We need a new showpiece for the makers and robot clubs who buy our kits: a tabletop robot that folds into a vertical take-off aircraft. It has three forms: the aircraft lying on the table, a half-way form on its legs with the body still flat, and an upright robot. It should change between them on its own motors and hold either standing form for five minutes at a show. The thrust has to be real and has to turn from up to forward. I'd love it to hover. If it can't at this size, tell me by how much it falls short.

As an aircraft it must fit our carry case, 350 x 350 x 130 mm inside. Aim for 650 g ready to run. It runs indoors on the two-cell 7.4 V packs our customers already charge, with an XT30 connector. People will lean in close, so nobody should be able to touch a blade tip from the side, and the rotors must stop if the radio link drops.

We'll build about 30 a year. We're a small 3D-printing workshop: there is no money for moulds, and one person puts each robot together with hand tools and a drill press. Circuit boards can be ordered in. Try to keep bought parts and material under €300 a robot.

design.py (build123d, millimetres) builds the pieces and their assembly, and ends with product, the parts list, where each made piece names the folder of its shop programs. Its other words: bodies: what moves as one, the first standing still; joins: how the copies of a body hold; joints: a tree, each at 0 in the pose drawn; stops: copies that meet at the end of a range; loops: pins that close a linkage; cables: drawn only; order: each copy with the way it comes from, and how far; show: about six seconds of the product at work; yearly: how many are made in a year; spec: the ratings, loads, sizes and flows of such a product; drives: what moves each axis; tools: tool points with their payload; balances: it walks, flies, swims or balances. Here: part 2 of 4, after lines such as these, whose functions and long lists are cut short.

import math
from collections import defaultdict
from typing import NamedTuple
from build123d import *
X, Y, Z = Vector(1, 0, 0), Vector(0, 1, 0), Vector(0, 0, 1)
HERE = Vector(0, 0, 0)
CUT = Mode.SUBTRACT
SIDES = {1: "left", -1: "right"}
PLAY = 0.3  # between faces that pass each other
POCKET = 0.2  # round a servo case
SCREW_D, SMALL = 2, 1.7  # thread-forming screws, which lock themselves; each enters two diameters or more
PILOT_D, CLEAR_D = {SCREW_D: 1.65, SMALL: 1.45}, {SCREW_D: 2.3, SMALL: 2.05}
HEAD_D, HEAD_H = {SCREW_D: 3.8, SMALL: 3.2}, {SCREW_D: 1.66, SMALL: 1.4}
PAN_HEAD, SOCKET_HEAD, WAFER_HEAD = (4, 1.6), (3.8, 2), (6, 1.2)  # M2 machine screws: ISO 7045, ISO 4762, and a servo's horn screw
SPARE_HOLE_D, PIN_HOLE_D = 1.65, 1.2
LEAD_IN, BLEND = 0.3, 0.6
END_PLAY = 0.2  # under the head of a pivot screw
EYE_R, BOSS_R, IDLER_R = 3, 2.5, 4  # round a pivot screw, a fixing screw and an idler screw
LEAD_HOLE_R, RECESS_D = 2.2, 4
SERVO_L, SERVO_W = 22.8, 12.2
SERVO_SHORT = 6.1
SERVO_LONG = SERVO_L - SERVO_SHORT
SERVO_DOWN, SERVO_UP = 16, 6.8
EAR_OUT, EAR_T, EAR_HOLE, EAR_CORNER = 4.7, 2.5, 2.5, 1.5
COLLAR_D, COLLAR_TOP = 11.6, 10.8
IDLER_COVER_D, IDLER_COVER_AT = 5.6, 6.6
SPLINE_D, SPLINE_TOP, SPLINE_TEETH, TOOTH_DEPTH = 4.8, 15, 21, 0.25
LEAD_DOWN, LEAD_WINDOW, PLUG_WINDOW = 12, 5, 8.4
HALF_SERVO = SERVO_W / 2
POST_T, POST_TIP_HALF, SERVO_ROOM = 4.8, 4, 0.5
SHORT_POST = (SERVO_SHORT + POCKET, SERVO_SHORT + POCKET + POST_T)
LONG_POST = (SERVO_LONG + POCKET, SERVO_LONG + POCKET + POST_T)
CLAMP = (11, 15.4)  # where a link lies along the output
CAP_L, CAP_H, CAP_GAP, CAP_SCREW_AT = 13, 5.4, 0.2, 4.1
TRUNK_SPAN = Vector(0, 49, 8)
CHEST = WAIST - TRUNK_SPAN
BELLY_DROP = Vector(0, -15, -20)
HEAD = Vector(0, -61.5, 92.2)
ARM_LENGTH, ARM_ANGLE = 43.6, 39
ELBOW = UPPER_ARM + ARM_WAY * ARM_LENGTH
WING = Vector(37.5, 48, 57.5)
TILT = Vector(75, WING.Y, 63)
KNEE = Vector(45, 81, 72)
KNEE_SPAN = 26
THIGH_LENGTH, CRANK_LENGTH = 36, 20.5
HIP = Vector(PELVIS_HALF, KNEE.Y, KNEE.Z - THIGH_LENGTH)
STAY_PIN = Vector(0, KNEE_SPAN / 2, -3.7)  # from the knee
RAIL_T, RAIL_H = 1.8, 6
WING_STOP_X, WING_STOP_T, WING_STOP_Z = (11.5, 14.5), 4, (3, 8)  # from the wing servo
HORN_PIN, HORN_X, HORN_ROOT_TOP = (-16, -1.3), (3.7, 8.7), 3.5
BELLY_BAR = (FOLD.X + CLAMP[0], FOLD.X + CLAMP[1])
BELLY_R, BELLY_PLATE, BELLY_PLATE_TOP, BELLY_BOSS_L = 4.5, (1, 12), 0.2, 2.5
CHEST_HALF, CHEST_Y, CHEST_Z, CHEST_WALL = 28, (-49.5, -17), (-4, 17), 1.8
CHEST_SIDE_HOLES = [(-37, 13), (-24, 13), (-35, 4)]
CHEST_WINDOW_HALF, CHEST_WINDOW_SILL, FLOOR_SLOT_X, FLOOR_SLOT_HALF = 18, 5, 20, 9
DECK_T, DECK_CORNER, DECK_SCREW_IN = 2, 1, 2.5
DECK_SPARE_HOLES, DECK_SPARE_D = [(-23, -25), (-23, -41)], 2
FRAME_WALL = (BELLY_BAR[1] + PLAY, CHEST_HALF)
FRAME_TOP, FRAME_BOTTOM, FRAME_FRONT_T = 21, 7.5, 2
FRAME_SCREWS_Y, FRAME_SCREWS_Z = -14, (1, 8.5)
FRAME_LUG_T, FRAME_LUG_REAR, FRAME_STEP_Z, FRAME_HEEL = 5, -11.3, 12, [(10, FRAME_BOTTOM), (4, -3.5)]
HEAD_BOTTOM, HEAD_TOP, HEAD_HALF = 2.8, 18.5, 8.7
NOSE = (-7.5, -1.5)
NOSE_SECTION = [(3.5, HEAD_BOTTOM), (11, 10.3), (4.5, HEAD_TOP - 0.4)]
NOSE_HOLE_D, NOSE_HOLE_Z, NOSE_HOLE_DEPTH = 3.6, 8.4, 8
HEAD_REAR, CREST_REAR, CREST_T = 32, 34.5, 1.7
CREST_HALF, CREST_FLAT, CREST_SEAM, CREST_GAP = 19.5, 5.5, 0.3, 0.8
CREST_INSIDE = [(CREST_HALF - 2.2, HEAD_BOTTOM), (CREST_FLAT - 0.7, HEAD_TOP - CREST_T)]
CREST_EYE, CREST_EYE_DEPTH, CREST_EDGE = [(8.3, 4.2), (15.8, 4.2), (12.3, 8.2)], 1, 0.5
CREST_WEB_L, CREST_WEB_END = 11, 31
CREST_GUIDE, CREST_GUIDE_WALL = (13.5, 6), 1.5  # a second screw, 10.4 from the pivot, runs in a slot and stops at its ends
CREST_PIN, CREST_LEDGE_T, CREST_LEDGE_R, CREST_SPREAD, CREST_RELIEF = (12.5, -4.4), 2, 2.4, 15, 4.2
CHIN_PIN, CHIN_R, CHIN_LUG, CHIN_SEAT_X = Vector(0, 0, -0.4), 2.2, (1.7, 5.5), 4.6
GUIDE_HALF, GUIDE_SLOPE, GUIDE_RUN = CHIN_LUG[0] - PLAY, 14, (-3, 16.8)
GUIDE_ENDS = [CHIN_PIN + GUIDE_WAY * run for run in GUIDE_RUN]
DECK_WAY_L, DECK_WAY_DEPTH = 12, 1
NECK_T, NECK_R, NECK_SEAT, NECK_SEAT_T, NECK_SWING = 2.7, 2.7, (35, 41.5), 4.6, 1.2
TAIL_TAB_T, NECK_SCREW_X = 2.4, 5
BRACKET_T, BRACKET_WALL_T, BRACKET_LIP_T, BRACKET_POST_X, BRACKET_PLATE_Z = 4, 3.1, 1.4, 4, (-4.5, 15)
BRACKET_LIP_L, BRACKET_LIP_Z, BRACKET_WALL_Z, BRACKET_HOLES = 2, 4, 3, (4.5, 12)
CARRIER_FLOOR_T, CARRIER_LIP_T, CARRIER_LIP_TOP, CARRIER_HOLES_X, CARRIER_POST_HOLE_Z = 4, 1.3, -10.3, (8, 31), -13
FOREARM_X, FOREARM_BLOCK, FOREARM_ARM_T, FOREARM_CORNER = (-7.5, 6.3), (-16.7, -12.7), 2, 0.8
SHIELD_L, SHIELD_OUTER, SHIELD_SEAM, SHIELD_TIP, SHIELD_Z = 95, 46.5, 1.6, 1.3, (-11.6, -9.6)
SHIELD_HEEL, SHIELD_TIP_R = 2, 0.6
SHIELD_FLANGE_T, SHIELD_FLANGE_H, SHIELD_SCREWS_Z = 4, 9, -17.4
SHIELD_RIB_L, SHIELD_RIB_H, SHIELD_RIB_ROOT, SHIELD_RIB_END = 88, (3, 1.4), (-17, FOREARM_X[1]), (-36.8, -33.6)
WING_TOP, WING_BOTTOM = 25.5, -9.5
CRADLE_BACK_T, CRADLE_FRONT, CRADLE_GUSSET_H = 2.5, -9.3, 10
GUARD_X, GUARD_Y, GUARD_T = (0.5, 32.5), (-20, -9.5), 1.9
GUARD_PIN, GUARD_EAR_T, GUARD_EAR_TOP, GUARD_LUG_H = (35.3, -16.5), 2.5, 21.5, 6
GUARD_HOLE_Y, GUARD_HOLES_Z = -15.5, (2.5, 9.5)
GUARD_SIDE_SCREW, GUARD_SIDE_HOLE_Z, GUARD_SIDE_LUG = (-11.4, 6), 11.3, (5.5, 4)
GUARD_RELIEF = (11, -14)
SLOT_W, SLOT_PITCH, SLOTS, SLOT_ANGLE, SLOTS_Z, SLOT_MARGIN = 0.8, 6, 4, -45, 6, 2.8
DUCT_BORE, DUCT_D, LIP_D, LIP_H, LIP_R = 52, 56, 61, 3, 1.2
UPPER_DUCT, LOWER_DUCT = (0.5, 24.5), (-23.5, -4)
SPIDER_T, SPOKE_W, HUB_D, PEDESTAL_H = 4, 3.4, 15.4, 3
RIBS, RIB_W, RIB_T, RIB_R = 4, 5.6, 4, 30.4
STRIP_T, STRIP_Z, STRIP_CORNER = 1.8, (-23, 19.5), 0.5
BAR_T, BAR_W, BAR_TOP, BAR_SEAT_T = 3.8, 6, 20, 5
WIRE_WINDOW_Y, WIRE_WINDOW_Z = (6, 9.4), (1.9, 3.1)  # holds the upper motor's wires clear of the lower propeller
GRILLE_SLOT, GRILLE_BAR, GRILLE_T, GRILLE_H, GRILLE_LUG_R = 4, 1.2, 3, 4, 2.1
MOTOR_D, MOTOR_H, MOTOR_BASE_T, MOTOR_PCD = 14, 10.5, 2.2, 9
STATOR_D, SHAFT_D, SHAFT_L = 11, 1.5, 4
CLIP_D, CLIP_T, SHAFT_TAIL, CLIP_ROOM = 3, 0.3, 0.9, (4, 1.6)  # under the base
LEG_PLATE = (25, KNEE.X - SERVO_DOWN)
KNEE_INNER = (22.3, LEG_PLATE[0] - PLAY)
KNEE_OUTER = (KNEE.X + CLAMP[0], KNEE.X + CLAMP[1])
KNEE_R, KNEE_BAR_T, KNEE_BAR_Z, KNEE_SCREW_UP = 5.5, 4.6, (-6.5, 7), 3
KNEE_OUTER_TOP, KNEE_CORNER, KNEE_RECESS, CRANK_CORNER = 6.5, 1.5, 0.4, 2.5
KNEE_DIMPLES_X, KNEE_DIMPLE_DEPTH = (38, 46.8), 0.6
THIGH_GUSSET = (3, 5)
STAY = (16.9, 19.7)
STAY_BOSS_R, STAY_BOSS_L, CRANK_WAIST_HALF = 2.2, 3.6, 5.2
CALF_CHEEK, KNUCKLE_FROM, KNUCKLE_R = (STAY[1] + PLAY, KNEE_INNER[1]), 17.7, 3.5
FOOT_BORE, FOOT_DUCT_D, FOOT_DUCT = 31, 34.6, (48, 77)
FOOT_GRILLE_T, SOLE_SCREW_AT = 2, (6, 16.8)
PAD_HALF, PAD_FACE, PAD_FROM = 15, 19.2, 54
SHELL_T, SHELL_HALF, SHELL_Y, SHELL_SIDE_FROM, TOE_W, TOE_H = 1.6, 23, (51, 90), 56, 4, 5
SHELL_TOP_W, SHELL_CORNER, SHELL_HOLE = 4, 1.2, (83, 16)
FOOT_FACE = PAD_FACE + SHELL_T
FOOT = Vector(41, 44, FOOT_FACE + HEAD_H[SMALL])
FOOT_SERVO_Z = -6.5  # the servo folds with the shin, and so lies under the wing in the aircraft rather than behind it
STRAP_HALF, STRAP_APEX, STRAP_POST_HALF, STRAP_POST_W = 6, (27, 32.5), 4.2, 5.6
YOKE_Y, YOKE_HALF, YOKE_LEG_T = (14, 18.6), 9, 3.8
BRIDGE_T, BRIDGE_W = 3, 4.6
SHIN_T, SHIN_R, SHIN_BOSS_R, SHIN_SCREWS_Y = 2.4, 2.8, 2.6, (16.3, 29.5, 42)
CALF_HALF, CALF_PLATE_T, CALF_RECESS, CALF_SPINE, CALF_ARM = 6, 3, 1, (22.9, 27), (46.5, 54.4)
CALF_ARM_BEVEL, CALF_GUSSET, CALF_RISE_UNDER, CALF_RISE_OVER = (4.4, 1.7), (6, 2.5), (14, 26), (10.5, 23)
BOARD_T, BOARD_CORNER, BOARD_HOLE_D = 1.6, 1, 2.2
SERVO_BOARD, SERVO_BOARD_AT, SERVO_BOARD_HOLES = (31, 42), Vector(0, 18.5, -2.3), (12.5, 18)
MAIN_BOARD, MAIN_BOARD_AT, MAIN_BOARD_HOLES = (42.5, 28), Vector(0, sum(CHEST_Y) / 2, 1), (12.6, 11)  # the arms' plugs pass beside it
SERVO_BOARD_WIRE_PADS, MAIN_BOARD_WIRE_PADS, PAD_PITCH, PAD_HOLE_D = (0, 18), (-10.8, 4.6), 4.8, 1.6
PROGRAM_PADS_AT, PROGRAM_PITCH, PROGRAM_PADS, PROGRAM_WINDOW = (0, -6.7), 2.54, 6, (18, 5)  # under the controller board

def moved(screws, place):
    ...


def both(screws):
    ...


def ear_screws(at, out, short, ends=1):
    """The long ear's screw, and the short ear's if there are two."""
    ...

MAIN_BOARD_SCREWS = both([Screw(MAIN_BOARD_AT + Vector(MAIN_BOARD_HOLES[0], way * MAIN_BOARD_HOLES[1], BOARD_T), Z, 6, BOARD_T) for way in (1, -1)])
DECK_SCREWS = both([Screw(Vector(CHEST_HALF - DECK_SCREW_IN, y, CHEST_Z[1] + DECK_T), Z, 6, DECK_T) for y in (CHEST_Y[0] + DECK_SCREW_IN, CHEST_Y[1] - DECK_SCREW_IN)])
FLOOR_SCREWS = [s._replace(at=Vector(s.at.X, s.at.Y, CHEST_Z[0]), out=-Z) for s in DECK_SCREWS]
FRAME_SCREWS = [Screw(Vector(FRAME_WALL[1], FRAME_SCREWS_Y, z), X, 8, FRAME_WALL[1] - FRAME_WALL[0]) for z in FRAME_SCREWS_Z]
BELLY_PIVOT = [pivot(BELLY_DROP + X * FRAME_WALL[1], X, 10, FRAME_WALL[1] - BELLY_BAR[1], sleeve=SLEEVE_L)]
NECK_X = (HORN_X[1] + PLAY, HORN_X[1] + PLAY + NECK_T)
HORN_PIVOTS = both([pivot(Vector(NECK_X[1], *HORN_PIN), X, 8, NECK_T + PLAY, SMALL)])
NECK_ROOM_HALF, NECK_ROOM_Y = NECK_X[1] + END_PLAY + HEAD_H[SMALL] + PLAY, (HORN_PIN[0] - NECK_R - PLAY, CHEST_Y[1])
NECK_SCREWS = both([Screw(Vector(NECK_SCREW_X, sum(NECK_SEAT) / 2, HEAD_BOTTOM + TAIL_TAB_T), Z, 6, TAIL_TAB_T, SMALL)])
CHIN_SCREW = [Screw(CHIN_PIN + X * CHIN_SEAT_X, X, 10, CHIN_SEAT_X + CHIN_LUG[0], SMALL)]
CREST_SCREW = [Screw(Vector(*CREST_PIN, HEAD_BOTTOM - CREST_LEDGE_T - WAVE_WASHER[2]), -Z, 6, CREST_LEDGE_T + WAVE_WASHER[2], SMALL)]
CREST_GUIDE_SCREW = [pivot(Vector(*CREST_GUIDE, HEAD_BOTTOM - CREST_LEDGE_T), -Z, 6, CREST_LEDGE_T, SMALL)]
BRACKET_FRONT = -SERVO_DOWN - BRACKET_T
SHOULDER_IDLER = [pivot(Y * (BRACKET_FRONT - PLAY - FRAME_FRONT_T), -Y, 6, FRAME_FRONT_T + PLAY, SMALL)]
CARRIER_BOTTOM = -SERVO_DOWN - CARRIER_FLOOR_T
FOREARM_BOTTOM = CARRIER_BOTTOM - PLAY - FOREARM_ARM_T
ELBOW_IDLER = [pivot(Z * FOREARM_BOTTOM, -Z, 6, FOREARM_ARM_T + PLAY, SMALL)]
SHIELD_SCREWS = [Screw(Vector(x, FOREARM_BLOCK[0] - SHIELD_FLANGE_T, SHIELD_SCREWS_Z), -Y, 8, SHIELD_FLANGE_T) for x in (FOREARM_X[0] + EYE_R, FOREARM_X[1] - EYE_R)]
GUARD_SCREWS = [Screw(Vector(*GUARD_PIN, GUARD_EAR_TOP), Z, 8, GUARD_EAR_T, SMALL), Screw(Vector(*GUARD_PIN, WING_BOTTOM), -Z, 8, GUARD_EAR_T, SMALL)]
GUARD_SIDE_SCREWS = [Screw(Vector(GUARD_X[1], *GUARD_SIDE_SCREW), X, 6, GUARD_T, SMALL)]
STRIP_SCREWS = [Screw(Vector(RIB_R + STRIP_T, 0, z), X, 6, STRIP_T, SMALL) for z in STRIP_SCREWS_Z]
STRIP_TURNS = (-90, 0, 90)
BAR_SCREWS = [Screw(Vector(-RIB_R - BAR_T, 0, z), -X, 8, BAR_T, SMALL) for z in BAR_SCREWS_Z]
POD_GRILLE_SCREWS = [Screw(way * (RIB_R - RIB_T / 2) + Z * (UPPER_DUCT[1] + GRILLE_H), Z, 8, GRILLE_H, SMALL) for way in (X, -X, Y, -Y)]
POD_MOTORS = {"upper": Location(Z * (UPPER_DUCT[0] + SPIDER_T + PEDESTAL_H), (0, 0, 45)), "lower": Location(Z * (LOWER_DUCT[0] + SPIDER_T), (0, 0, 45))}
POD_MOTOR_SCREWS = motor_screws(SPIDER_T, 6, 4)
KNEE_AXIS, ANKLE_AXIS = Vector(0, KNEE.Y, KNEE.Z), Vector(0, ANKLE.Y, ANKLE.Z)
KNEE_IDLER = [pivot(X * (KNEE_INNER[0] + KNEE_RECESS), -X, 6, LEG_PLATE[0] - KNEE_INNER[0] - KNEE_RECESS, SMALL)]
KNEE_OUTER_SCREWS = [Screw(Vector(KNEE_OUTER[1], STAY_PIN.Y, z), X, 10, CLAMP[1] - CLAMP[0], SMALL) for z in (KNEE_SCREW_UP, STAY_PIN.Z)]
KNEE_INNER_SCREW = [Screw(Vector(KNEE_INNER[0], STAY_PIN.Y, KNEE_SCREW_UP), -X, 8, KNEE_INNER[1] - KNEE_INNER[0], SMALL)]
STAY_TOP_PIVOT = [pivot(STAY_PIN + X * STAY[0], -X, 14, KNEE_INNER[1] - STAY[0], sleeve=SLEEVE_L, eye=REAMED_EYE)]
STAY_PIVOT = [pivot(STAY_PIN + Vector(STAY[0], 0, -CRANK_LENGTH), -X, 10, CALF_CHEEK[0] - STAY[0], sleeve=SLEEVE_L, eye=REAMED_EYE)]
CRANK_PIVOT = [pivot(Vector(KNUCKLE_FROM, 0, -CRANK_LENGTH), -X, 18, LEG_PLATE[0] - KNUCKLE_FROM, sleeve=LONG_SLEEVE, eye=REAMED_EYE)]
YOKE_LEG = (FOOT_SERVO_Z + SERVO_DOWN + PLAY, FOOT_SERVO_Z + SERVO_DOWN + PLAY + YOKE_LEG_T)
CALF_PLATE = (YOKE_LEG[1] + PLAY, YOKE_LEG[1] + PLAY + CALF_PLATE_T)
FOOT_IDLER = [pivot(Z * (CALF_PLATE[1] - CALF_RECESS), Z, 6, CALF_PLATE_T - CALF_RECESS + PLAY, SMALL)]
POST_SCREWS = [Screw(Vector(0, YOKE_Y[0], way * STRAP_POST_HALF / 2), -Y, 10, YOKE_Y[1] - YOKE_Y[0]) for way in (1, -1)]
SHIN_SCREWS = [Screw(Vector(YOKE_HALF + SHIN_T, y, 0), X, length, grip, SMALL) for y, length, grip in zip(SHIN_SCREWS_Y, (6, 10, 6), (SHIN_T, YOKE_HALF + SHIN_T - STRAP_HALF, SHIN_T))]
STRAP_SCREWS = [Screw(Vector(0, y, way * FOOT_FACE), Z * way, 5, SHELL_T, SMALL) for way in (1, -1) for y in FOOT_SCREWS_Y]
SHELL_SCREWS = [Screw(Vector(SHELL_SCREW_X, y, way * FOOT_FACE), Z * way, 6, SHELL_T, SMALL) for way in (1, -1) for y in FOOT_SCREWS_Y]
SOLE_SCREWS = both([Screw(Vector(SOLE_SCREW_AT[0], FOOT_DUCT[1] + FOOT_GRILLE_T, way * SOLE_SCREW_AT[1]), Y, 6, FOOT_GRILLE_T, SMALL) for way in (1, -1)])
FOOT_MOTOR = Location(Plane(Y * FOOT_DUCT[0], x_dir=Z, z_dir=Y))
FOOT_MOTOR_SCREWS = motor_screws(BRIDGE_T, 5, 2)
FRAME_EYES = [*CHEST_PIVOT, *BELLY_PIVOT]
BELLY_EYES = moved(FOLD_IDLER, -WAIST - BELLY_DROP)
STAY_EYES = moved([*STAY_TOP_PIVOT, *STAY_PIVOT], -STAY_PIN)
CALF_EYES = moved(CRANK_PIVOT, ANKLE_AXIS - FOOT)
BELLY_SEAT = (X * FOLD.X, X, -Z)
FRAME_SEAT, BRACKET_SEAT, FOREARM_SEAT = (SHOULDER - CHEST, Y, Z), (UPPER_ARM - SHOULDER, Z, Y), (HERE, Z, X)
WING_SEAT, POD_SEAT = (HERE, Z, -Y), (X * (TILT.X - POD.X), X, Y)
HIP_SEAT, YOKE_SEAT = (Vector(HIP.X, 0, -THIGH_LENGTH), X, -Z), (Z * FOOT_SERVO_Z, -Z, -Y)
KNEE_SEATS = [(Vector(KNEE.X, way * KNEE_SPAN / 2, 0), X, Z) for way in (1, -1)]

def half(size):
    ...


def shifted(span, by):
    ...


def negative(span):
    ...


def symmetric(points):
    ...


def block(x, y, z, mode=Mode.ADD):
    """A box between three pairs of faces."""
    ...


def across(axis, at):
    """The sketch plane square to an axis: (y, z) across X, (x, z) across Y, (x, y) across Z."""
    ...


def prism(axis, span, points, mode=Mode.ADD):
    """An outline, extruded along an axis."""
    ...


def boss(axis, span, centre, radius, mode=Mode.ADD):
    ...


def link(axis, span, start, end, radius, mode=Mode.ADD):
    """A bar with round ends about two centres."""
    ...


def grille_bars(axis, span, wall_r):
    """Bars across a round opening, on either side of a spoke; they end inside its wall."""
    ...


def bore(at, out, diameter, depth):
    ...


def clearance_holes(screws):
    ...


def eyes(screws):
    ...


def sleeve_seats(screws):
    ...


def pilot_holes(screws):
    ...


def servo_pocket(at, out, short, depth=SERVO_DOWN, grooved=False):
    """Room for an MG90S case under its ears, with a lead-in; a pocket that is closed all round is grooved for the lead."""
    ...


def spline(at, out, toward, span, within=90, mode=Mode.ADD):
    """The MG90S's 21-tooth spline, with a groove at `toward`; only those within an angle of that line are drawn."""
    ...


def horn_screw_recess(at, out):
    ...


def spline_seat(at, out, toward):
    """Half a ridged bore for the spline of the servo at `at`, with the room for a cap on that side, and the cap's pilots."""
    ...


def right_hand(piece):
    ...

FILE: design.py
def make_belly_link():
    """The driven bar of the trunk's parallelogram, from the fold axis to the chest."""
    front = (-TRUNK_SPAN.Y, -TRUNK_SPAN.Z)
    slope = TRUNK_SPAN.Z / TRUNK_SPAN.Y
    plate = [(front[0] + run, front[1] + run * slope + rise) for run, rise in ((BELLY_PLATE[0], -BELLY_R), (BELLY_PLATE[1], -BELLY_R), (BELLY_PLATE[1], BELLY_PLATE_TOP), (BELLY_PLATE[0], BELLY_PLATE_TOP))]
    with BuildPart() as belly:
        for side in SIDES:
            link(X, (side * BELLY_BAR[0], side * BELLY_BAR[1]), front, (0, 0), BELLY_R)
            boss(X, (side * (BELLY_BAR[0] - BELLY_BOSS_L), side * BELLY_BAR[0]), front, EYE_R)
        block(BELLY_BAR, (-CAP_L, CAP_L / 2), (0, BELLY_R + 0.5))
        prism(X, half(BELLY_BAR[0]), plate)
        block(BELLY_BAR, half(CAP_L / 2 + POCKET), (-2 * BELLY_R, 0), CUT)
        spline_seat(*BELLY_SEAT)
        eyes(BELLY_EYES)
        pilot_holes(both(moved(BELLY_PIVOT, -TRUNK_SPAN - BELLY_DROP)))
    return belly.part


def make_chest():
    height = (CHEST_Z[0] + DECK_T, CHEST_Z[1])
    with BuildPart() as chest:
        block(half(CHEST_HALF), CHEST_Y, height)
        block(half(CHEST_HALF - CHEST_WALL), (CHEST_Y[0] + CHEST_WALL, CHEST_Y[1] - CHEST_WALL), height, CUT)
        for s in DECK_SCREWS:
            block(shifted(half(DECK_SCREW_IN), s.at.X), shifted(half(DECK_SCREW_IN), s.at.Y), height)
        for side in SIDES:
            block((side * (FRAME_WALL[0] - FRAME_LUG_T), side * FRAME_WALL[0]), (CHEST_Y[1], FRAME_LUG_REAR), (height[0], FRAME_SCREWS_Z[1] + EYE_R))
            for y, z in CHEST_SIDE_HOLES:
                boss(X, (side * (CHEST_HALF - CHEST_WALL), side * CHEST_HALF), (y, z), SPARE_HOLE_D / 2, CUT)
        block(half(CHEST_WINDOW_HALF), (CHEST_Y[1] - CHEST_WALL, CHEST_Y[1]), (CHEST_WINDOW_SILL, CHEST_Z[1]), CUT)  # for the leads to the trunk
        block(half(NECK_ROOM_HALF), NECK_ROOM_Y, height, CUT)
        pilot_holes([*DECK_SCREWS, *FLOOR_SCREWS, *both(FRAME_SCREWS)])
    return chest.part


def make_chest_floor():
    height = (CHEST_Z[0], CHEST_Z[0] + DECK_T)
    with BuildPart() as floor:
        block(half(CHEST_HALF), CHEST_Y, height)
        fillet(floor.edges().filter_by(Axis.Z), DECK_CORNER)
        for s in MAIN_BOARD_SCREWS:
            boss(Z, (height[1], MAIN_BOARD_AT.Z), (s.at.X, s.at.Y), BOSS_R)
        for side in SIDES:  # the arm leads come in here
            block((side * FLOOR_SLOT_X, side * (CHEST_HALF - CHEST_WALL)), shifted(half(FLOOR_SLOT_HALF), MAIN_BOARD_AT.Y), height, CUT)
        block(half(NECK_ROOM_HALF), NECK_ROOM_Y, height, CUT)
        pads = MAIN_BOARD_AT + Vector(*PROGRAM_PADS_AT)  # a programmer's sprung pins reach them from below
        block(shifted(half(PROGRAM_WINDOW[0] / 2), pads.X), shifted(half(PROGRAM_WINDOW[1] / 2), pads.Y), height, CUT)
        clearance_holes(FLOOR_SCREWS)
        pilot_holes(MAIN_BOARD_SCREWS)
    return floor.part


def make_deck():
    height, way = (CHEST_Z[1], CHEST_Z[1] + DECK_T), (CHEST_Y[0], CHEST_Y[0] + DECK_WAY_L)
    front, rear = ((p.Y, p.Z) for p in (HEAD - CHEST + end for end in GUIDE_ENDS))
    with BuildPart() as deck:
        block(half(CHEST_HALF), CHEST_Y, height)
        fillet(deck.edges().filter_by(Axis.Z), DECK_CORNER)
        block(half(NECK_ROOM_HALF), (NECK_ROOM_Y[0] - NECK_SWING, NECK_ROOM_Y[1]), height, CUT)
        # ways for the chin's lugs and the crests' screws, and the slotted rail between them
        block(half(CHIN_LUG[1] + 2 * PLAY + END_PLAY), way, height, CUT)
        block(half(CREST_PIN[0] + CREST_LEDGE_R + PLAY), way, (height[1] - DECK_WAY_DEPTH, height[1]), CUT)
        link(X, half(GUIDE_HALF), front, rear, CHIN_R)
        prism(X, half(GUIDE_HALF), [front, (front[0], height[0]), (rear[0] + CHIN_R, height[0]), (rear[0] + CHIN_R, rear[1])])
        block(half(GUIDE_HALF), (front[0] - CHIN_R, CHEST_Y[0]), shifted(height, -DECK_T), CUT)
        link(X, half(GUIDE_HALF), front, rear, CLEAR_D[SMALL] / 2, CUT)
        for centre in DECK_SPARE_HOLES:
            boss(Z, height, centre, DECK_SPARE_D / 2, CUT)
        clearance_holes(DECK_SCREWS)
    return deck.part


def make_left_shoulder_frame():
    axis = FRAME_SEAT[0]
    front = (axis.Y + BRACKET_FRONT - PLAY - FRAME_FRONT_T, axis.Y + BRACKET_FRONT - PLAY)
    rear, pin = shifted(CLAMP, axis.Y), (BELLY_DROP.Y, BELLY_DROP.Z)
    with BuildPart() as frame:
        prism(X, FRAME_WALL, [(front[0], FRAME_TOP), (rear[1], FRAME_TOP), (rear[1], FRAME_BOTTOM), *FRAME_HEEL, (pin[0] + 3.5, pin[1] - 2.5),
                              (pin[0] - 3.5, pin[1] + 2), (CHEST_Y[1] + POCKET, CHEST_Z[0] - 2), (CHEST_Y[1] + POCKET, FRAME_STEP_Z), (front[0], FRAME_STEP_Z)])
        boss(X, FRAME_WALL, pin, BELLY_R)
        block((FRAME_WALL[1], axis.X + IDLER_R), front, (FRAME_BOTTOM, FRAME_TOP))
        block((FRAME_WALL[1], axis.X + CAP_L / 2), rear, (FRAME_BOTTOM, FRAME_TOP))
        fillet(frame.faces().sort_by(Axis.Z)[-1].edges().filter_by(Axis.X).sort_by(Axis.Y)[0], BLEND)
        spline_seat(*FRAME_SEAT)
        eyes(FRAME_EYES)
        clearance_holes([*FRAME_SCREWS, *moved(SHOULDER_IDLER, axis)])
    return frame.part


def make_right_shoulder_frame():
    return right_hand(make_left_shoulder_frame())


# ---------------------------------------------------------------- head
def on_slope(x, low=CREST_INSIDE[0], high=CREST_INSIDE[1]):
    return x, low[1] + (high[1] - low[1]) * (x - low[0]) / (high[0] - low[0])


def make_head():
    guide_ends = [Vector(*CREST_PIN) + (Vector(*CREST_GUIDE) - Vector(*CREST_PIN)).rotate(Axis.Z, -angle) for angle in (0, CREST_SPREAD)]
    guide_r = CLEAR_D[SMALL] / 2 + CREST_GUIDE_WALL
    with BuildPart() as head:
        prism(Y, NOSE, symmetric(NOSE_SECTION))
        prism(Y, (NOSE[1], HEAD_REAR), symmetric([(HEAD_HALF, HEAD_BOTTOM), on_slope(HEAD_HALF), on_slope(CREST_FLAT)]))
        block(half(HEAD_HALF), (HEAD_REAR, NECK_SEAT[1]), (HEAD_BOTTOM, HEAD_BOTTOM + TAIL_TAB_T))
        ledge = (HEAD_BOTTOM - CREST_LEDGE_T, HEAD_BOTTOM)
        for side in SIDES:
            lug = (side * CHIN_LUG[0], side * CHIN_LUG[1])
            link(X, lug, (CHIN_PIN.Y, CHIN_PIN.Z), (CHIN_PIN.Y, HEAD_BOTTOM), CHIN_R)
            block(lug, (CREST_PIN[1], CHIN_PIN.Y), ledge)
            block((lug[0], side * CREST_PIN[0]), (CREST_PIN[1] - CREST_LEDGE_R, -CHIN_R - PLAY), ledge)
            boss(Z, ledge, (side * CREST_PIN[0], CREST_PIN[1]), CREST_LEDGE_R)
            shut, spread = (Vector(side * end.X, end.Y) for end in guide_ends)
            link(Z, ledge, (lug[1] + side * guide_r, shut.Y), (shut.X, shut.Y), guide_r)
            link(Z, ledge, (shut.X, shut.Y), (spread.X, spread.Y), guide_r)
            short = (spread - shut).normalized() * (CLEAR_D[SMALL] - SMALL) / 2  # the screw meets each end at its end of the range
            link(Z, ledge, *((p.X, p.Y) for p in (shut + short, spread - short)), CLEAR_D[SMALL] / 2, CUT)
        block(half(CHIN_LUG[0]), (CHIN_R, GUIDE_ENDS[1].Y + 3 * CHIN_R), (HEAD_BOTTOM, GUIDE_ENDS[1].Z + CHIN_R + 2 * PLAY), CUT)
        block(half(CHIN_LUG[0]), (NOSE[0], CHIN_R), (HEAD_BOTTOM, HEAD_BOTTOM + 2 * PLAY), CUT)  # the chin passes over the rail
        block((CHIN_SEAT_X, CHIN_LUG[1]), half(CHIN_R), (CHIN_PIN.Z - CHIN_R, ledge[0]), CUT)
        boss(Y, (NOSE[0], NOSE[0] + NOSE_HOLE_DEPTH), (0, NOSE_HOLE_Z), NOSE_HOLE_D / 2, CUT)
        clearance_holes([*both(CREST_SCREW), *NECK_SCREWS, *CHIN_SCREW])
        pilot_holes(CHIN_SCREW)
    return head.part


def make_left_crest():
    outside = [(CREST_HALF, HEAD_BOTTOM), (CREST_FLAT, HEAD_TOP)]
    chin, cheek = NOSE_SECTION[:2]
    web_x = cheek[0] + 0.4
    with BuildPart() as crest:
        # a web under the plate tapers away toward the tip, and takes a knock on it
        prism(Y, (NOSE[1] - PLAY, CREST_WEB_END), [(web_x, HEAD_BOTTOM), outside[0], on_slope(cheek[0] + 1.3, *outside), (web_x, cheek[1] - 0.6)])
        prism(Z, (HEAD_BOTTOM, HEAD_TOP), [(web_x, NOSE[1] + CREST_WEB_L), (CREST_INSIDE[0][0], CREST_WEB_END), (web_x, CREST_WEB_END)], CUT)
        prism(Y, (NOSE[1] + 0.5, CREST_REAR), [*outside, (CREST_SEAM, HEAD_TOP), (CREST_SEAM, HEAD_TOP - CREST_T), *reversed(CREST_INSIDE)])
        prism(Y, (NOSE[0], NOSE[1] - PLAY), [(chin[0] + CREST_GAP, chin[1]), outside[0], on_slope(cheek[0] + 1.3, *outside)])
        block((CREST_HALF - CREST_EDGE, CREST_HALF), (NOSE[0], CREST_REAR), (HEAD_BOTTOM, HEAD_TOP), CUT)  # a blunt edge
        prism(Y, (NOSE[0], NOSE[0] + CREST_EYE_DEPTH), CREST_EYE, CUT)
        prism(Z, (HEAD_BOTTOM, cheek[1]), [(chin[0], NOSE[1] - PLAY), (cheek[0] - 0.5, NOSE[1] - PLAY), (chin[0], NOSE[1] - CREST_RELIEF)], CUT)  # room to spread
        pilot_holes([*CREST_SCREW, *CREST_GUIDE_SCREW])
    return crest.part


def make_right_crest():
    return right_hand(make_left_crest())


def make_neck():
    """A fork under the back of the head, whose eyes turn on the trunk's horn."""
    horn = CHEST + Vector(0, *HORN_PIN) - HEAD
    seat = (HEAD_BOTTOM - NECK_SEAT_T, HEAD_BOTTOM)
    with BuildPart() as neck:
        block(half(NECK_X[1]), NECK_SEAT, seat)
        for span in (NECK_X, negative(NECK_X)):
            boss(X, span, (horn.Y, horn.Z), NECK_R)
            prism(X, span, [(horn.Y - NECK_R, horn.Z), (horn.Y + NECK_R, horn.Z), (NECK_SEAT[1], seat[0]), (NECK_SEAT[0], seat[0])])
        clearance_holes(moved(HORN_PIVOTS, CHEST - HEAD))
        pilot_holes(NECK_SCREWS)
    return neck.part


# ---------------------------------------------------------------- arms
def make_left_shoulder_bracket():
    arm = BRACKET_SEAT[0]
    wall = (HALF_SERVO + POCKET, HALF_SERVO + POCKET + BRACKET_WALL_T)
    depth, top = (BRACKET_FRONT, arm.Y + CAP_H), shifted(CLAMP, arm.Z)
    with BuildPart() as bracket:
        block((-BRACKET_POST_X, wall[0]), (BRACKET_FRONT, 0), LONG_POST)
        fillet(bracket.faces().sort_by(Axis.Z)[-1].edges().filter_by(Axis.Y), BLEND)
        block((-HALF_SERVO - BRACKET_LIP_T, wall[0]), (BRACKET_FRONT, -SERVO_DOWN), BRACKET_PLATE_Z)
        block((-HALF_SERVO - BRACKET_LIP_T, -wall[0]), (-SERVO_DOWN, -SERVO_DOWN + BRACKET_LIP_L), (BRACKET_LIP_Z, BRACKET_PLATE_Z[1]))
        block((-BRACKET_POST_X, wall[0]), (BRACKET_FRONT, -SERVO_DOWN), (BRACKET_PLATE_Z[1], LONG_POST[0]))
        for x in half(BRACKET_HOLES[0]):
            bore(Vector(x, BRACKET_FRONT, BRACKET_HOLES[1]), -Y, SPARE_HOLE_D, BRACKET_T)
        block(wall, depth, (BRACKET_WALL_Z, top[1]))
        block((wall[1], arm.X + CAP_L / 2), depth, top)
        fillet(bracket.edges().filter_by(Axis.Z).group_by(Axis.X)[-1].sort_by(Axis.Y)[0], BLEND)
        spline_seat(*BRACKET_SEAT)
        pilot_holes([*ear_screws(HERE, Y, -Z), *SHOULDER_IDLER])
    return bracket.part


def make_right_shoulder_bracket():
    return right_hand(make_left_shoulder_bracket())


def make_arm_carrier():
    """Two servos end to end: the upper arm's at the origin, the elbow's along x."""
    outer = HALF_SERVO + POCKET + CARRIER_LIP_T
    with BuildPart() as carrier:
        link(Z, (CARRIER_BOTTOM, -SERVO_DOWN), (0, 0), (ARM_LENGTH, 0), outer)
        block((LONG_POST[0], ARM_LENGTH - LONG_POST[0]), half(HALF_SERVO + POCKET), (-SERVO_DOWN, 0))
        for way in (1, -1):
            block((0, ARM_LENGTH), (way * (HALF_SERVO + POCKET), way * outer), (-SERVO_DOWN, CARRIER_LIP_TOP))
        servo_pocket(HERE, Z, -X)
        servo_pocket(X * ARM_LENGTH, Z, X)
        for x in CARRIER_HOLES_X:
            boss(Z, (CARRIER_BOTTOM, -SERVO_DOWN), (x, 0), SPARE_HOLE_D / 2, CUT)
        boss(Y, half(outer), (ARM_LENGTH / 2, CARRIER_POST_HOLE_Z), SPARE_HOLE_D / 2, CUT)
        pilot_holes([*ear_screws(HERE, Z, -X), *ear_screws(X * ARM_LENGTH, Z, X), *moved(ELBOW_IDLER, X * ARM_LENGTH)])
    return carrier.part


def make_left_forearm():
    with BuildPart() as forearm:
        block(FOREARM_X, (FOREARM_BLOCK[0], CAP_L / 2), CLAMP)
        block(FOREARM_X, FOREARM_BLOCK, (FOREARM_BOTTOM, CLAMP[0]))
        fillet(forearm.faces().sort_by(Axis.Z)[-1].edges().sort_by(Axis.Y)[0], FOREARM_CORNER)
        lower = (FOREARM_BOTTOM, FOREARM_BOTTOM + FOREARM_ARM_T)
        prism(Z, lower, [(FOREARM_X[0], FOREARM_BLOCK[1]), (FOREARM_X[1], FOREARM_BLOCK[1]), (IDLER_R, 0), (-IDLER_R, 0)])
        boss(Z, lower, (0, 0), IDLER_R)
        spline_seat(*FOREARM_SEAT)
        clearance_holes(ELBOW_IDLER)
        pilot_holes(SHIELD_SCREWS)
    return forearm.part


def make_right_forearm():
    return right_hand(make_left_forearm())


def make_left_shield():
    seam, base = SHIELD_SEAM / 2 - ELBOW.X, FOREARM_BLOCK[0]
    with BuildPart() as shield:
        prism(Z, SHIELD_Z, [(seam, base), (seam, base - SHIELD_L), (seam + SHIELD_TIP, base - SHIELD_L), (SHIELD_OUTER - ELBOW.X, base - SHIELD_HEEL), (SHIELD_OUTER - ELBOW.X, base)])
        fillet(shield.edges().filter_by(Axis.Z).group_by(Axis.Y)[0], SHIELD_TIP_R)
        # a rib underneath leads the point's load into the flange
        for y, (x0, x1), height in zip((base, base - SHIELD_RIB_L), (SHIELD_RIB_ROOT, SHIELD_RIB_END), SHIELD_RIB_H):
            with BuildSketch(across(Y, y)):
                with Locations(((x0 + x1) / 2, SHIELD_Z[0] - height / 2)):
                    Rectangle(x1 - x0, height)
        loft()
        block(FOREARM_X, (base - SHIELD_FLANGE_T, base), (SHIELD_Z[0] - SHIELD_FLANGE_H, SHIELD_Z[0]))
        clearance_holes(SHIELD_SCREWS)
    return shield.part


def make_right_shield():
    return right_hand(make_left_shield())


# ---------------------------------------------------------------- wings and pods
def make_left_wing_carrier():
    tilt = TILT - WING
    back = (tilt.X - SERVO_DOWN - CRADLE_BACK_T, tilt.X - SERVO_DOWN)
    depth, low = (CRADLE_FRONT, HALF_SERVO), tilt.Z - SHORT_POST[1]
    with BuildPart() as carrier:
        block((-CAP_L / 2, back[0]), (-CAP_H, HALF_SERVO), CLAMP)
        prism(Y, (0, EYE_R), [(WING_STOP_X[0], WING_STOP_Z[0]), (WING_STOP_X[0], CLAMP[0]), (back[0], CLAMP[0]), (back[0], CLAMP[0] - CRADLE_GUSSET_H)])
        block((back[0], tilt.X), depth, (low, WING_TOP))
        block((back[1], tilt.X), half(HALF_SERVO), shifted(LONG_POST, tilt.Z))
        servo_pocket(tilt, X, -Z)
        block(shifted(half(LEAD_WINDOW / 2), tilt.X - LEAD_DOWN), (-LEAD_WINDOW / 2, HALF_SERVO), (low, tilt.Z), CUT)
        for z in ((WING_BOTTOM + GUARD_EAR_T, WING_BOTTOM + GUARD_EAR_T + GUARD_LUG_H), (GUARD_EAR_TOP - GUARD_EAR_T - GUARD_LUG_H, GUARD_EAR_TOP - GUARD_EAR_T)):
            block((GUARD_X[1] + POCKET, tilt.X), (GUARD_PIN[1] - EYE_R, CRADLE_FRONT), z)
        lug_y, lug_z = (shifted(half(GUARD_SIDE_LUG[1] / 2), middle) for middle in GUARD_SIDE_SCREW)
        block(shifted((-GUARD_SIDE_LUG[0], 0), GUARD_X[1] - GUARD_T), (lug_y[0], CRADLE_FRONT), lug_z)
        spline_seat(*WING_SEAT)
        pilot_holes([*ear_screws(tilt, X, -Z, 2), *GUARD_SCREWS, *GUARD_SIDE_SCREWS])
    return carrier.part

def make_right_wing_carrier():
    return right_hand(make_left_wing_carrier())


def make_left_wing_guard():
    """Open behind, where the wing servo swings through; two speed controllers lie behind its slots."""
    height, inner = (WING_BOTTOM, WING_TOP), (GUARD_X[0] + GUARD_T, GUARD_X[1] - GUARD_T)
    middle, ear_r = (sum(GUARD_X) / 2, SLOTS_Z), GUARD_PIN[1] - GUARD_Y[0]
    with BuildPart() as guard:
        block(GUARD_X, GUARD_Y, height)
        fillet(guard.edges().filter_by(Axis.Y).group_by(Axis.Z)[-1], BLEND)
        chamfer(guard.faces().sort_by(Axis.Y)[0].edges().group_by(Axis.Z)[-1], LEAD_IN)
        block(inner, (GUARD_Y[0] + GUARD_T, GUARD_Y[1]), (WING_BOTTOM + GUARD_T, WING_TOP - GUARD_T), CUT)
        block((GUARD_X[0], GUARD_RELIEF[0]), (GUARD_RELIEF[1], GUARD_Y[1]), (WING_BOTTOM, WING_TOP - GUARD_T), CUT)
        block((GUARD_X[0], inner[0]), (GUARD_Y[0] + GUARD_T, GUARD_Y[1]), (WING_BOTTOM + GUARD_T, WING_TOP - GUARD_T), CUT)  # for the leads
        for z in ((WING_BOTTOM, WING_BOTTOM + GUARD_EAR_T), (GUARD_EAR_TOP - GUARD_EAR_T, GUARD_EAR_TOP)):
            block((GUARD_X[1], GUARD_PIN[0]), (GUARD_Y[0], GUARD_PIN[1] + ear_r), z)
            boss(Z, z, GUARD_PIN, ear_r)
        for z in GUARD_HOLES_Z:
            boss(X, (inner[1], GUARD_X[1]), (GUARD_HOLE_Y, z), LEAD_HOLE_R, CUT)
        with BuildSketch(across(Y, GUARD_Y[0])) as slots:
            with Locations(Location(middle, SLOT_ANGLE)):
                with GridLocations(1, SLOT_PITCH, 1, SLOTS):
                    Rectangle(3 * GUARD_X[1], SLOT_W)
            with Locations((middle[0], sum(height) / 2)):
                Rectangle(GUARD_X[1] - GUARD_X[0] - 2 * SLOT_MARGIN, WING_TOP - WING_BOTTOM - 2 * SLOT_MARGIN, mode=Mode.INTERSECT)
        extrude(slots.sketch, amount=GUARD_T, dir=Y, mode=CUT)
        boss(X, (inner[1], GUARD_X[1]), (GUARD_SIDE_SCREW[0], GUARD_SIDE_HOLE_Z), PIN_HOLE_D / 2, CUT)
        clearance_holes([*GUARD_SCREWS, *GUARD_SIDE_SCREWS])
    return guard.part


def make_right_wing_guard():
    return right_hand(make_left_wing_guard())


def duct(span, motor, lipped):
    """A ring with four ribs, and four spokes that carry a motor."""
    seat, spoke = motor.position.Z, (DUCT_BORE + DUCT_D) / 4
    with BuildPart() as ring:
        with BuildSketch(Plane.XY.offset(span[0])):
            Circle(DUCT_D / 2)
            with PolarLocations(RIB_R - RIB_T / 2, RIBS):
                Rectangle(RIB_T, RIB_W)
        extrude(amount=span[1] - span[0] - LIP_H * lipped)
        if lipped:
            boss(Z, (span[1] - LIP_H, span[1]), (0, 0), LIP_D / 2)
        boss(Z, span, (0, 0), DUCT_BORE / 2, CUT)
        if lipped:
            fillet(ring.faces().sort_by(Axis.Z)[-1].edges(), LIP_R)
        with BuildSketch(Plane.XY.offset(span[0])):
            with PolarLocations(spoke / 2, RIBS):
                Rectangle(spoke, SPOKE_W)
        extrude(amount=SPIDER_T)
        if not lipped:  # the lower motor's wires leave between these bars
            grille_bars(Z, (span[0], span[0] + GRILLE_T), spoke)
        boss(Z, (span[0], seat), (0, 0), HUB_D / 2)
        boss(Z, (span[0], seat), (0, 0), SHAFT_D, CUT)
        bore(Z * seat, Z, *CLIP_ROOM)
        screws = moved(POD_MOTOR_SCREWS, motor)
        clearance_holes(screws)
        if lipped:
            for s in screws:
                bore(s.at, Z, HEAD_D[s.d] + 2 * PLAY, PEDESTAL_H)
            for y in (WIRE_WINDOW_Y, negative(WIRE_WINDOW_Y)):
                block((-DUCT_D / 2, -DUCT_BORE / 2 + RIB_T), y, WIRE_WINDOW_Z, CUT)
            pilot_holes(POD_GRILLE_SCREWS)
        # the pilots open into the bore, though no screw reaches it
        pilot_holes(s for s in [*BAR_SCREWS, *(s for turn in STRIP_TURNS for s in moved(STRIP_SCREWS, Rot(0, 0, turn)))] if span[0] < s.at.Z < span[1])
    return ring.part


def make_upper_duct():
    return duct(UPPER_DUCT, POD_MOTORS["upper"], lipped=True)


def make_lower_duct():
    return duct(LOWER_DUCT, POD_MOTORS["lower"], lipped=False)


def make_pod_grille():
    """Lies on the upper duct's lip, over the propeller."""
    height, wall_r = (UPPER_DUCT[1], UPPER_DUCT[1] + GRILLE_H), (DUCT_BORE + DUCT_D) / 4
    bars = (height[1] - GRILLE_T, height[1])
    with BuildPart() as grille:
        boss(Z, height, (0, 0), DUCT_D / 2)
        for s in POD_GRILLE_SCREWS:
            boss(Z, height, (s.at.X, s.at.Y), GRILLE_LUG_R)
        boss(Z, height, (0, 0), DUCT_BORE / 2, CUT)
        block(half(wall_r), half(SPOKE_W / 2), bars)
        block(half(SPOKE_W / 2), half(wall_r), bars)
        grille_bars(Z, bars, wall_r)
        clearance_holes(POD_GRILLE_SCREWS)
    return grille.part


def make_tie_strip():
    with BuildPart() as strip:
        block((RIB_R, RIB_R + STRIP_T), half(RIB_W / 2), STRIP_Z)
        chamfer(strip.edges().filter_by(Axis.X), STRIP_CORNER)
        clearance_holes(STRIP_SCREWS)
    return strip.part


def make_left_pod_bar():
    servo = POD_SEAT[0]
    with BuildPart() as bar:
        block((-RIB_R - BAR_T, -RIB_R), half(BAR_W / 2), (STRIP_Z[0], BAR_TOP))
        block((servo.X + CLAMP[0], -RIB_R), (-BAR_SEAT_T, 0), half(CAP_L / 2))
        block((servo.X + CLAMP[1] + POCKET, -RIB_R), (-BAR_SEAT_T, BAR_W / 2), half(CAP_L / 2))
        spline_seat(*POD_SEAT)
        # the bar slides on sideways behind the horn screw's head, which then keeps the pod on its spline
        head = (servo.X + SPLINE_TOP, servo.X + SPLINE_TOP + WAFER_HEAD[1] + PLAY)
        link(X, head, (0, 0), (BAR_W, 0), WAFER_HEAD[0] / 2 + POCKET, CUT)
        clearance_holes(BAR_SCREWS)
    return bar.part


def make_right_pod_bar():
    return right_hand(make_left_pod_bar())


# ---------------------------------------------------------------- legs
def servo_cradle(length):
    """Plate under a leg servo and the post for its long ear; the servo's axis is x, and its case hangs down."""
    block(LEG_PLATE, half(HALF_SERVO), (-length, HALF_SERVO))
    block((LEG_PLATE[1], KNEE.X), half(HALF_SERVO), (-length, -LONG_POST[0]))
    servo_pocket(X * KNEE.X, X, Z)


def make_thigh():
    with BuildPart() as thigh:
        servo_cradle(LONG_POST[1])
        block(shifted(CLAMP, HIP.X), half(CAP_L / 2), (-THIGH_LENGTH, -LONG_POST[1] + 2))
        prism(Y, half(HALF_SERVO), [(LEG_PLATE[0], -LONG_POST[1]), (HIP.X + CLAMP[1] + THIGH_GUSSET[0], -LONG_POST[1]),
                                    *((HIP.X + x, -LONG_POST[1] - THIGH_GUSSET[1]) for x in reversed(CLAMP))])
        spline_seat(*HIP_SEAT)
        horn_screw_recess(*HIP_SEAT[:2])
        pilot_holes([*ear_screws(X * KNEE.X, X, Z), *KNEE_IDLER])
    return thigh.part


def make_ankle_crank():
    with BuildPart() as crank:
        servo_cradle(CRANK_LENGTH + EYE_R)
        chamfer(crank.edges().filter_by(Axis.X).group_by(Axis.Z)[0], CRANK_CORNER)
        for way in (1, -1):  # the calf's boss swings in here
            block(LEG_PLATE, (way * CRANK_WAIST_HALF, way * HALF_SERVO), (-SERVO_LONG + EYE_R, -IDLER_R), CUT)
        pilot_holes([*ear_screws(X * KNEE.X, X, Z), *KNEE_IDLER, *CRANK_PIVOT])
    return crank.part


def make_knee_outer_link():
    """About its own middle, so that it serves either leg."""
    with BuildPart() as outer:
        block(KNEE_OUTER, half(KNEE_SPAN / 2 + CAP_L / 2), (KNEE_BAR_Z[0], KNEE_OUTER_TOP))
        chamfer(outer.edges().filter_by(Axis.X).group_by(Axis.Z)[0], KNEE_CORNER)
        for seat in KNEE_SEATS:
            spline_seat(*seat)
        clearance_holes(moved(KNEE_OUTER_SCREWS, -Y * KNEE_SPAN / 2))
    return outer.part


def make_knee_inner_link():
    with BuildPart() as inner:
        prism(X, KNEE_INNER, symmetric([(KNEE_SPAN / 2 + 2, KNEE_BAR_Z[0]), (KNEE_SPAN / 2 + KNEE_R, -2.5), (KNEE_SPAN / 2 + KNEE_R, KNEE_BAR_Z[1] - 1), (KNEE_SPAN / 2 + KNEE_R - 1, KNEE_BAR_Z[1])]))
        boss(X, (CALF_CHEEK[0], KNEE_INNER[0]), (0, STAY_PIN.Z), EYE_R)
        clearance_holes(moved([*KNEE_INNER_SCREW, *STAY_TOP_PIVOT, *KNEE_IDLER, *moved(KNEE_IDLER, Y * KNEE_SPAN)], -Y * KNEE_SPAN / 2))
        sleeve_seats(moved(STAY_TOP_PIVOT, -Y * KNEE_SPAN / 2))
        for y in half(KNEE_SPAN / 2):
            bore(Vector(KNEE_INNER[0], y, 0), -X, RECESS_D, KNEE_RECESS)
    return inner.part


def make_left_knee_bar():
    with BuildPart() as bar:
        block((KNEE_INNER[1], KNEE_OUTER[0]), half(KNEE_BAR_T / 2), KNEE_BAR_Z)
        chamfer(bar.edges().filter_by(Axis.X), LEAD_IN)
        for x in KNEE_DIMPLES_X:
            bore(Vector(x, -KNEE_BAR_T / 4, KNEE_BAR_Z[1]), Z, PIN_HOLE_D, KNEE_DIMPLE_DEPTH)
        block((KNEE.X - SERVO_ROOM, KNEE.X + EAR_T + SERVO_ROOM), (0, KNEE_BAR_T / 2), KNEE_BAR_Z, CUT)  # the ankle servo's ear swings through
        pilot_holes(moved([*KNEE_OUTER_SCREWS, *KNEE_INNER_SCREW, *STAY_TOP_PIVOT], -Y * KNEE_SPAN / 2))
    return bar.part


def make_right_knee_bar():
    return right_hand(make_left_knee_bar())


def make_stay():
    """Keeps the calf parallel to the knee link."""
    with BuildPart() as stay:
        link(X, STAY, (0, 0), (0, -CRANK_LENGTH), EYE_R)
        eyes(STAY_EYES)
    return stay.part


def make_left_calf():
    """From the ankle crank and the stay, along the back of the foot, to the foot servo."""
    crank, stay = (moved(screw, axis - FOOT)[0].at for screw, axis in ((CRANK_PIVOT, ANKLE_AXIS), (STAY_PIVOT, KNEE_AXIS)))
    cheek, outer = shifted(CALF_CHEEK, -FOOT.X), HALF_SERVO + POCKET + RAIL_T
    frame_z = (FOOT_SERVO_Z, FOOT_SERVO_Z + RAIL_H)
    with BuildPart() as calf:
        link(X, cheek, (stay.Y, stay.Z), (crank.Y, crank.Z), EYE_R)
        boss(X, (KNUCKLE_FROM - FOOT.X, cheek[1]), (crank.Y, crank.Z), KNUCKLE_R)  # a long knuckle keeps the leg firm sideways
        boss(X, (cheek[1], cheek[1] + STAY_BOSS_L), (stay.Y, stay.Z), STAY_BOSS_R)
        prism(X, (cheek[0], CALF_HALF), [(CALF_ARM[0], CALF_SPINE[0]), (CALF_ARM[1], CALF_SPINE[0]), (CALF_ARM[1], CALF_SPINE[1] - CALF_ARM_BEVEL[1]),
                                         (CALF_ARM[1] - CALF_ARM_BEVEL[0], CALF_SPINE[1]), (CALF_ARM[0], CALF_SPINE[1])])
        prism(Z, CALF_SPINE, [(-CALF_HALF, CALF_ARM[0]), (-CALF_HALF - CALF_GUSSET[0], CALF_ARM[0]), (-CALF_HALF, CALF_ARM[0] - CALF_GUSSET[1])])
        prism(X, half(CALF_HALF), [(-LONG_POST[1], CALF_PLATE[0]), (CALF_RISE_UNDER[0], CALF_PLATE[0]), (CALF_RISE_UNDER[1], CALF_SPINE[0]), (CALF_ARM[0], CALF_SPINE[0]),
                                   (CALF_ARM[0], CALF_SPINE[1]), (CALF_RISE_OVER[1], CALF_SPINE[1]), (CALF_RISE_OVER[0], CALF_PLATE[1]), (-LONG_POST[1], CALF_PLATE[1])])
        prism(Z, frame_z, symmetric([(outer, -LONG_POST[1]), (outer, SHORT_POST[0] + 1), (POST_TIP_HALF, SHORT_POST[1])]))
        block(half(outer), negative(LONG_POST), (frame_z[1], CALF_PLATE[1]))
        servo_pocket(Z * FOOT_SERVO_Z, -Z, Y, RAIL_H, grooved=True)
        bore(Z * CALF_PLATE[1], Z, RECESS_D, CALF_RECESS)
        eyes(CALF_EYES)
        clearance_holes(FOOT_IDLER)
        pilot_holes([*ear_screws(Z * FOOT_SERVO_Z, -Z, Y, 2), *moved(STAY_PIVOT, KNEE_AXIS - FOOT)])
    return calf.part


def make_right_calf():
    return right_hand(make_left_calf())


def make_shin_yoke():
    clamp = (FOOT_SERVO_Z - CLAMP[1], FOOT_SERVO_Z - CLAMP[0])
    with BuildPart() as yoke:
        prism(Z, clamp, symmetric([(CAP_L / 2, 0), (YOKE_HALF, YOKE_Y[0]), (YOKE_HALF, YOKE_Y[1])]))
        prism(Y, YOKE_Y, symmetric([(YOKE_HALF, clamp[1]), (YOKE_HALF, STRAP_POST_HALF), (IDLER_R, YOKE_LEG[0]), (IDLER_R, YOKE_LEG[1])]))
        block(half(IDLER_R), (0, YOKE_Y[0]), YOKE_LEG)
        boss(Z, YOKE_LEG, (0, 0), IDLER_R)
        spline_seat(*YOKE_SEAT)
        clearance_holes(POST_SCREWS)
        pilot_holes([*FOOT_IDLER, *both(SHIN_SCREWS[:1])])
    return yoke.part


def make_foot_strap():
    """Front and rear strap in one: they lean together over the intake and meet in a post."""
    side = [(STRAP_APEX[0], STRAP_POST_HALF), (FOOT_DUCT[0] - 0.8, FOOT_FACE), (FOOT_DUCT[1], FOOT_FACE), (FOOT_DUCT[1], PAD_FACE), (FOOT_DUCT[0], PAD_FACE), (STRAP_APEX[1], STRAP_HALF)]
    with BuildPart() as strap:
        prism(X, half(STRAP_HALF), [*side, *((y, -z) for y, z in reversed(side))])
        block(half(STRAP_POST_W / 2), (YOKE_Y[1], STRAP_APEX[0]), half(STRAP_POST_HALF))
        clearance_holes(STRAP_SCREWS)
        pilot_holes([*POST_SCREWS, *both(SHIN_SCREWS[1:2])])
    return strap.part


def make_shin_link():
    with BuildPart() as shin:
        link(X, (YOKE_HALF, YOKE_HALF + SHIN_T), (SHIN_SCREWS_Y[0], 0), (SHIN_SCREWS_Y[2], 0), SHIN_R)
        boss(X, (STRAP_HALF, YOKE_HALF), (SHIN_SCREWS_Y[1], 0), SHIN_BOSS_R)
        clearance_holes(SHIN_SCREWS)
    return shin.part


def make_foot_duct():
    bridge = (FOOT_DUCT[0] - BRIDGE_T, FOOT_DUCT[0])
    with BuildPart() as ring:
        boss(Y, FOOT_DUCT, (0, 0), FOOT_DUCT_D / 2)
        prism(Y, (PAD_FROM, FOOT_DUCT[1]), symmetric([(PAD_HALF, -PAD_FACE), (PAD_HALF, PAD_FACE)]))
        boss(Y, FOOT_DUCT, (0, 0), FOOT_BORE / 2, CUT)
        # a ring half-way between motor and bore, and a spoke across it, keep fingers out of the intake
        intake, middle = (FOOT_DUCT[0] - FOOT_GRILLE_T, FOOT_DUCT[0]), (MOTOR_D + FOOT_BORE) / 4
        boss(Y, intake, (0, 0), middle + GRILLE_BAR / 2)
        boss(Y, intake, (0, 0), middle - GRILLE_BAR / 2, CUT)
        block(half(GRILLE_BAR), intake, half(FOOT_DUCT_D / 2 - 0.5))
        block(half(FOOT_DUCT_D / 2 - 0.2), bridge, half(BRIDGE_W / 2))
        boss(Y, bridge, (0, 0), MOTOR_D / 2)
        block(half(YOKE_HALF), (SHIN_SCREWS_Y[2] - BOSS_R, bridge[0]), half(BRIDGE_W / 2))
        bore(FOOT_MOTOR.position, Y, *CLIP_ROOM)
        clearance_holes(moved(FOOT_MOTOR_SCREWS, FOOT_MOTOR))
        pilot_holes([*STRAP_SCREWS, *SOLE_SCREWS, *both([*SHELL_SCREWS, SHIN_SCREWS[2]])])
    return ring.part


def make_sole_grille():
    """Closes the foot duct's outlet, inside the shells."""
    span, wall_r = (FOOT_DUCT[1], FOOT_DUCT[1] + FOOT_GRILLE_T), (FOOT_BORE + FOOT_DUCT_D) / 4
    with BuildPart() as grille:
        boss(Y, span, (0, 0), FOOT_DUCT_D / 2)
        for s in SOLE_SCREWS:
            boss(Y, span, (s.at.X, s.at.Z), GRILLE_LUG_R)
        boss(Y, span, (0, 0), FOOT_BORE / 2, CUT)
        block(half(wall_r), span, half(SPOKE_W / 2))
        block(half(SPOKE_W / 2), span, half(wall_r))
        grille_bars(Y, span, wall_r)
        clearance_holes(SOLE_SCREWS)
    return grille.part


def make_foot_shell():
    """Half a foot; the same piece, turned over, is the other half."""
    inner = STRAP_HALF + PLAY
    with BuildPart() as shell:
        prism(Z, half(FOOT_FACE), [(inner, SHELL_Y[0]), (inner + SHELL_TOP_W, SHELL_Y[0]), (SHELL_HALF, SHELL_SIDE_FROM), (SHELL_HALF, SHELL_Y[1]), (SHELL_HALF - TOE_W, SHELL_Y[1]),
                                   (SHELL_HALF - TOE_W, SHELL_Y[1] - TOE_H), (inner, FOOT_DUCT[1])])
        chamfer(shell.faces().sort_by(Axis.X)[-1].edges().filter_by(Axis.Y), SHELL_CORNER)
        block((inner, SHELL_HALF - SHELL_T), SHELL_Y, half(PAD_FACE), CUT)
        for z in half(SHELL_HOLE[1]):
            bore(Vector(SHELL_HALF, SHELL_HOLE[0], z), X, PIN_HOLE_D, SHELL_T)
        clearance_holes(SHELL_SCREWS)
    return shell.part


# ---------------------------------------------------------------- boards
def board(size, holes, wire_pads):
    with BuildPart() as pcb:
        with BuildSketch():
            RectangleRounded(*size, BOARD_CORNER)
            with GridLocations(2 * holes[0], 2 * holes[1], 2, 2):
                Circle(BOARD_HOLE_D / 2, mode=CUT)
            with Locations(wire_pads):
                with GridLocations(PAD_PITCH, 1, 2, 1):
                    Circle(PAD_HOLE_D / 2, mode=CUT)
        extrude(amount=BOARD_T)
    return pcb.part


def make_servo_board():
    return board(SERVO_BOARD, SERVO_BOARD_HOLES, SERVO_BOARD_WIRE_PADS)


def make_controller_board():
    return board(MAIN_BOARD, MAIN_BOARD_HOLES, MAIN_BOARD_WIRE_PADS)


# ---------------------------------------------------------------- bought parts
def make_servo_case(trimmed=False):
    body = (-SERVO_LONG, SERVO_SHORT)
    with BuildPart() as case:
        block(body, half(HALF_SERVO), (-SERVO_DOWN, SERVO_UP))
        fillet(case.edges().filter_by(Axis.Z), 0.6)
        for z in (3.6, 3 - SERVO_DOWN):  # seams of lid and floor
            with BuildSketch(Plane.XY.offset(z)):
                with Locations((sum(body) / 2, 0)):
                    Rectangle(SERVO_L + 1, SERVO_W + 1)
                    Rectangle(SERVO_L - 0.5, SERVO_W - 0.5, mode=CUT)
            extrude(amount=0.25, mode=CUT)
        block((body[0] - EAR_OUT, body[1] + EAR_OUT * (not trimmed)), half(HALF_SERVO), (0, EAR_T))
        tips = case.edges().filter_by(Axis.Z).group_by(Axis.X)
        chamfer(tips[0] if trimmed else tips[0] + tips[-1], EAR_CORNER)
        for x in (body[0] - EAR_HOLE, body[1] + EAR_HOLE)[:1 if trimmed else 2]:
            boss(Z, (0, EAR_T), (x, 0), 1.1, CUT)
        boss(Z, (SERVO_UP, COLLAR_TOP), (0, 0), COLLAR_D / 2)
        boss(Z, (SERVO_UP, COLLAR_TOP), (-IDLER_COVER_AT, 0), IDLER_COVER_D / 2)
        bore(Z * COLLAR_TOP, Z, SPLINE_D + 0.1, 4)
    return case.part


def make_servo_output():
    with BuildPart() as output:
        boss(Z, (COLLAR_TOP - 4, COLLAR_TOP), (0, 0), SPLINE_D / 2)
        spline(HERE, Z, X, (COLLAR_TOP, SPLINE_TOP))
        bore(Z * SPLINE_TOP, Z, SCREW_D, 5.5)
    return output.part


def make_motor_base():
    with BuildPart() as base:
        boss(Z, (0, MOTOR_BASE_T), (0, 0), MOTOR_D / 2 - 0.5)
        boss(Z, (0, MOTOR_H - 2.5), (0, 0), 2.2)
        with PolarLocations(MOTOR_PCD / 2, 4):
            Hole(SCREW_D / 2)
        Hole(SHAFT_D / 2 + 0.03)
    return base.part


def make_motor_stator():
    with BuildPart() as stator:
        boss(Z, (MOTOR_BASE_T + 1.5, MOTOR_BASE_T + 4.5), (0, 0), STATOR_D / 2)
        boss(Z, (MOTOR_BASE_T + 0.6, MOTOR_BASE_T + 5.4), (0, 0), STATOR_D / 2 - 0.8)
        Hole(2.2)
        with PolarLocations(STATOR_D / 2 - 1, 9):
            Box(2.6, 0.5, 2 * MOTOR_H, mode=CUT)
    return stator.part
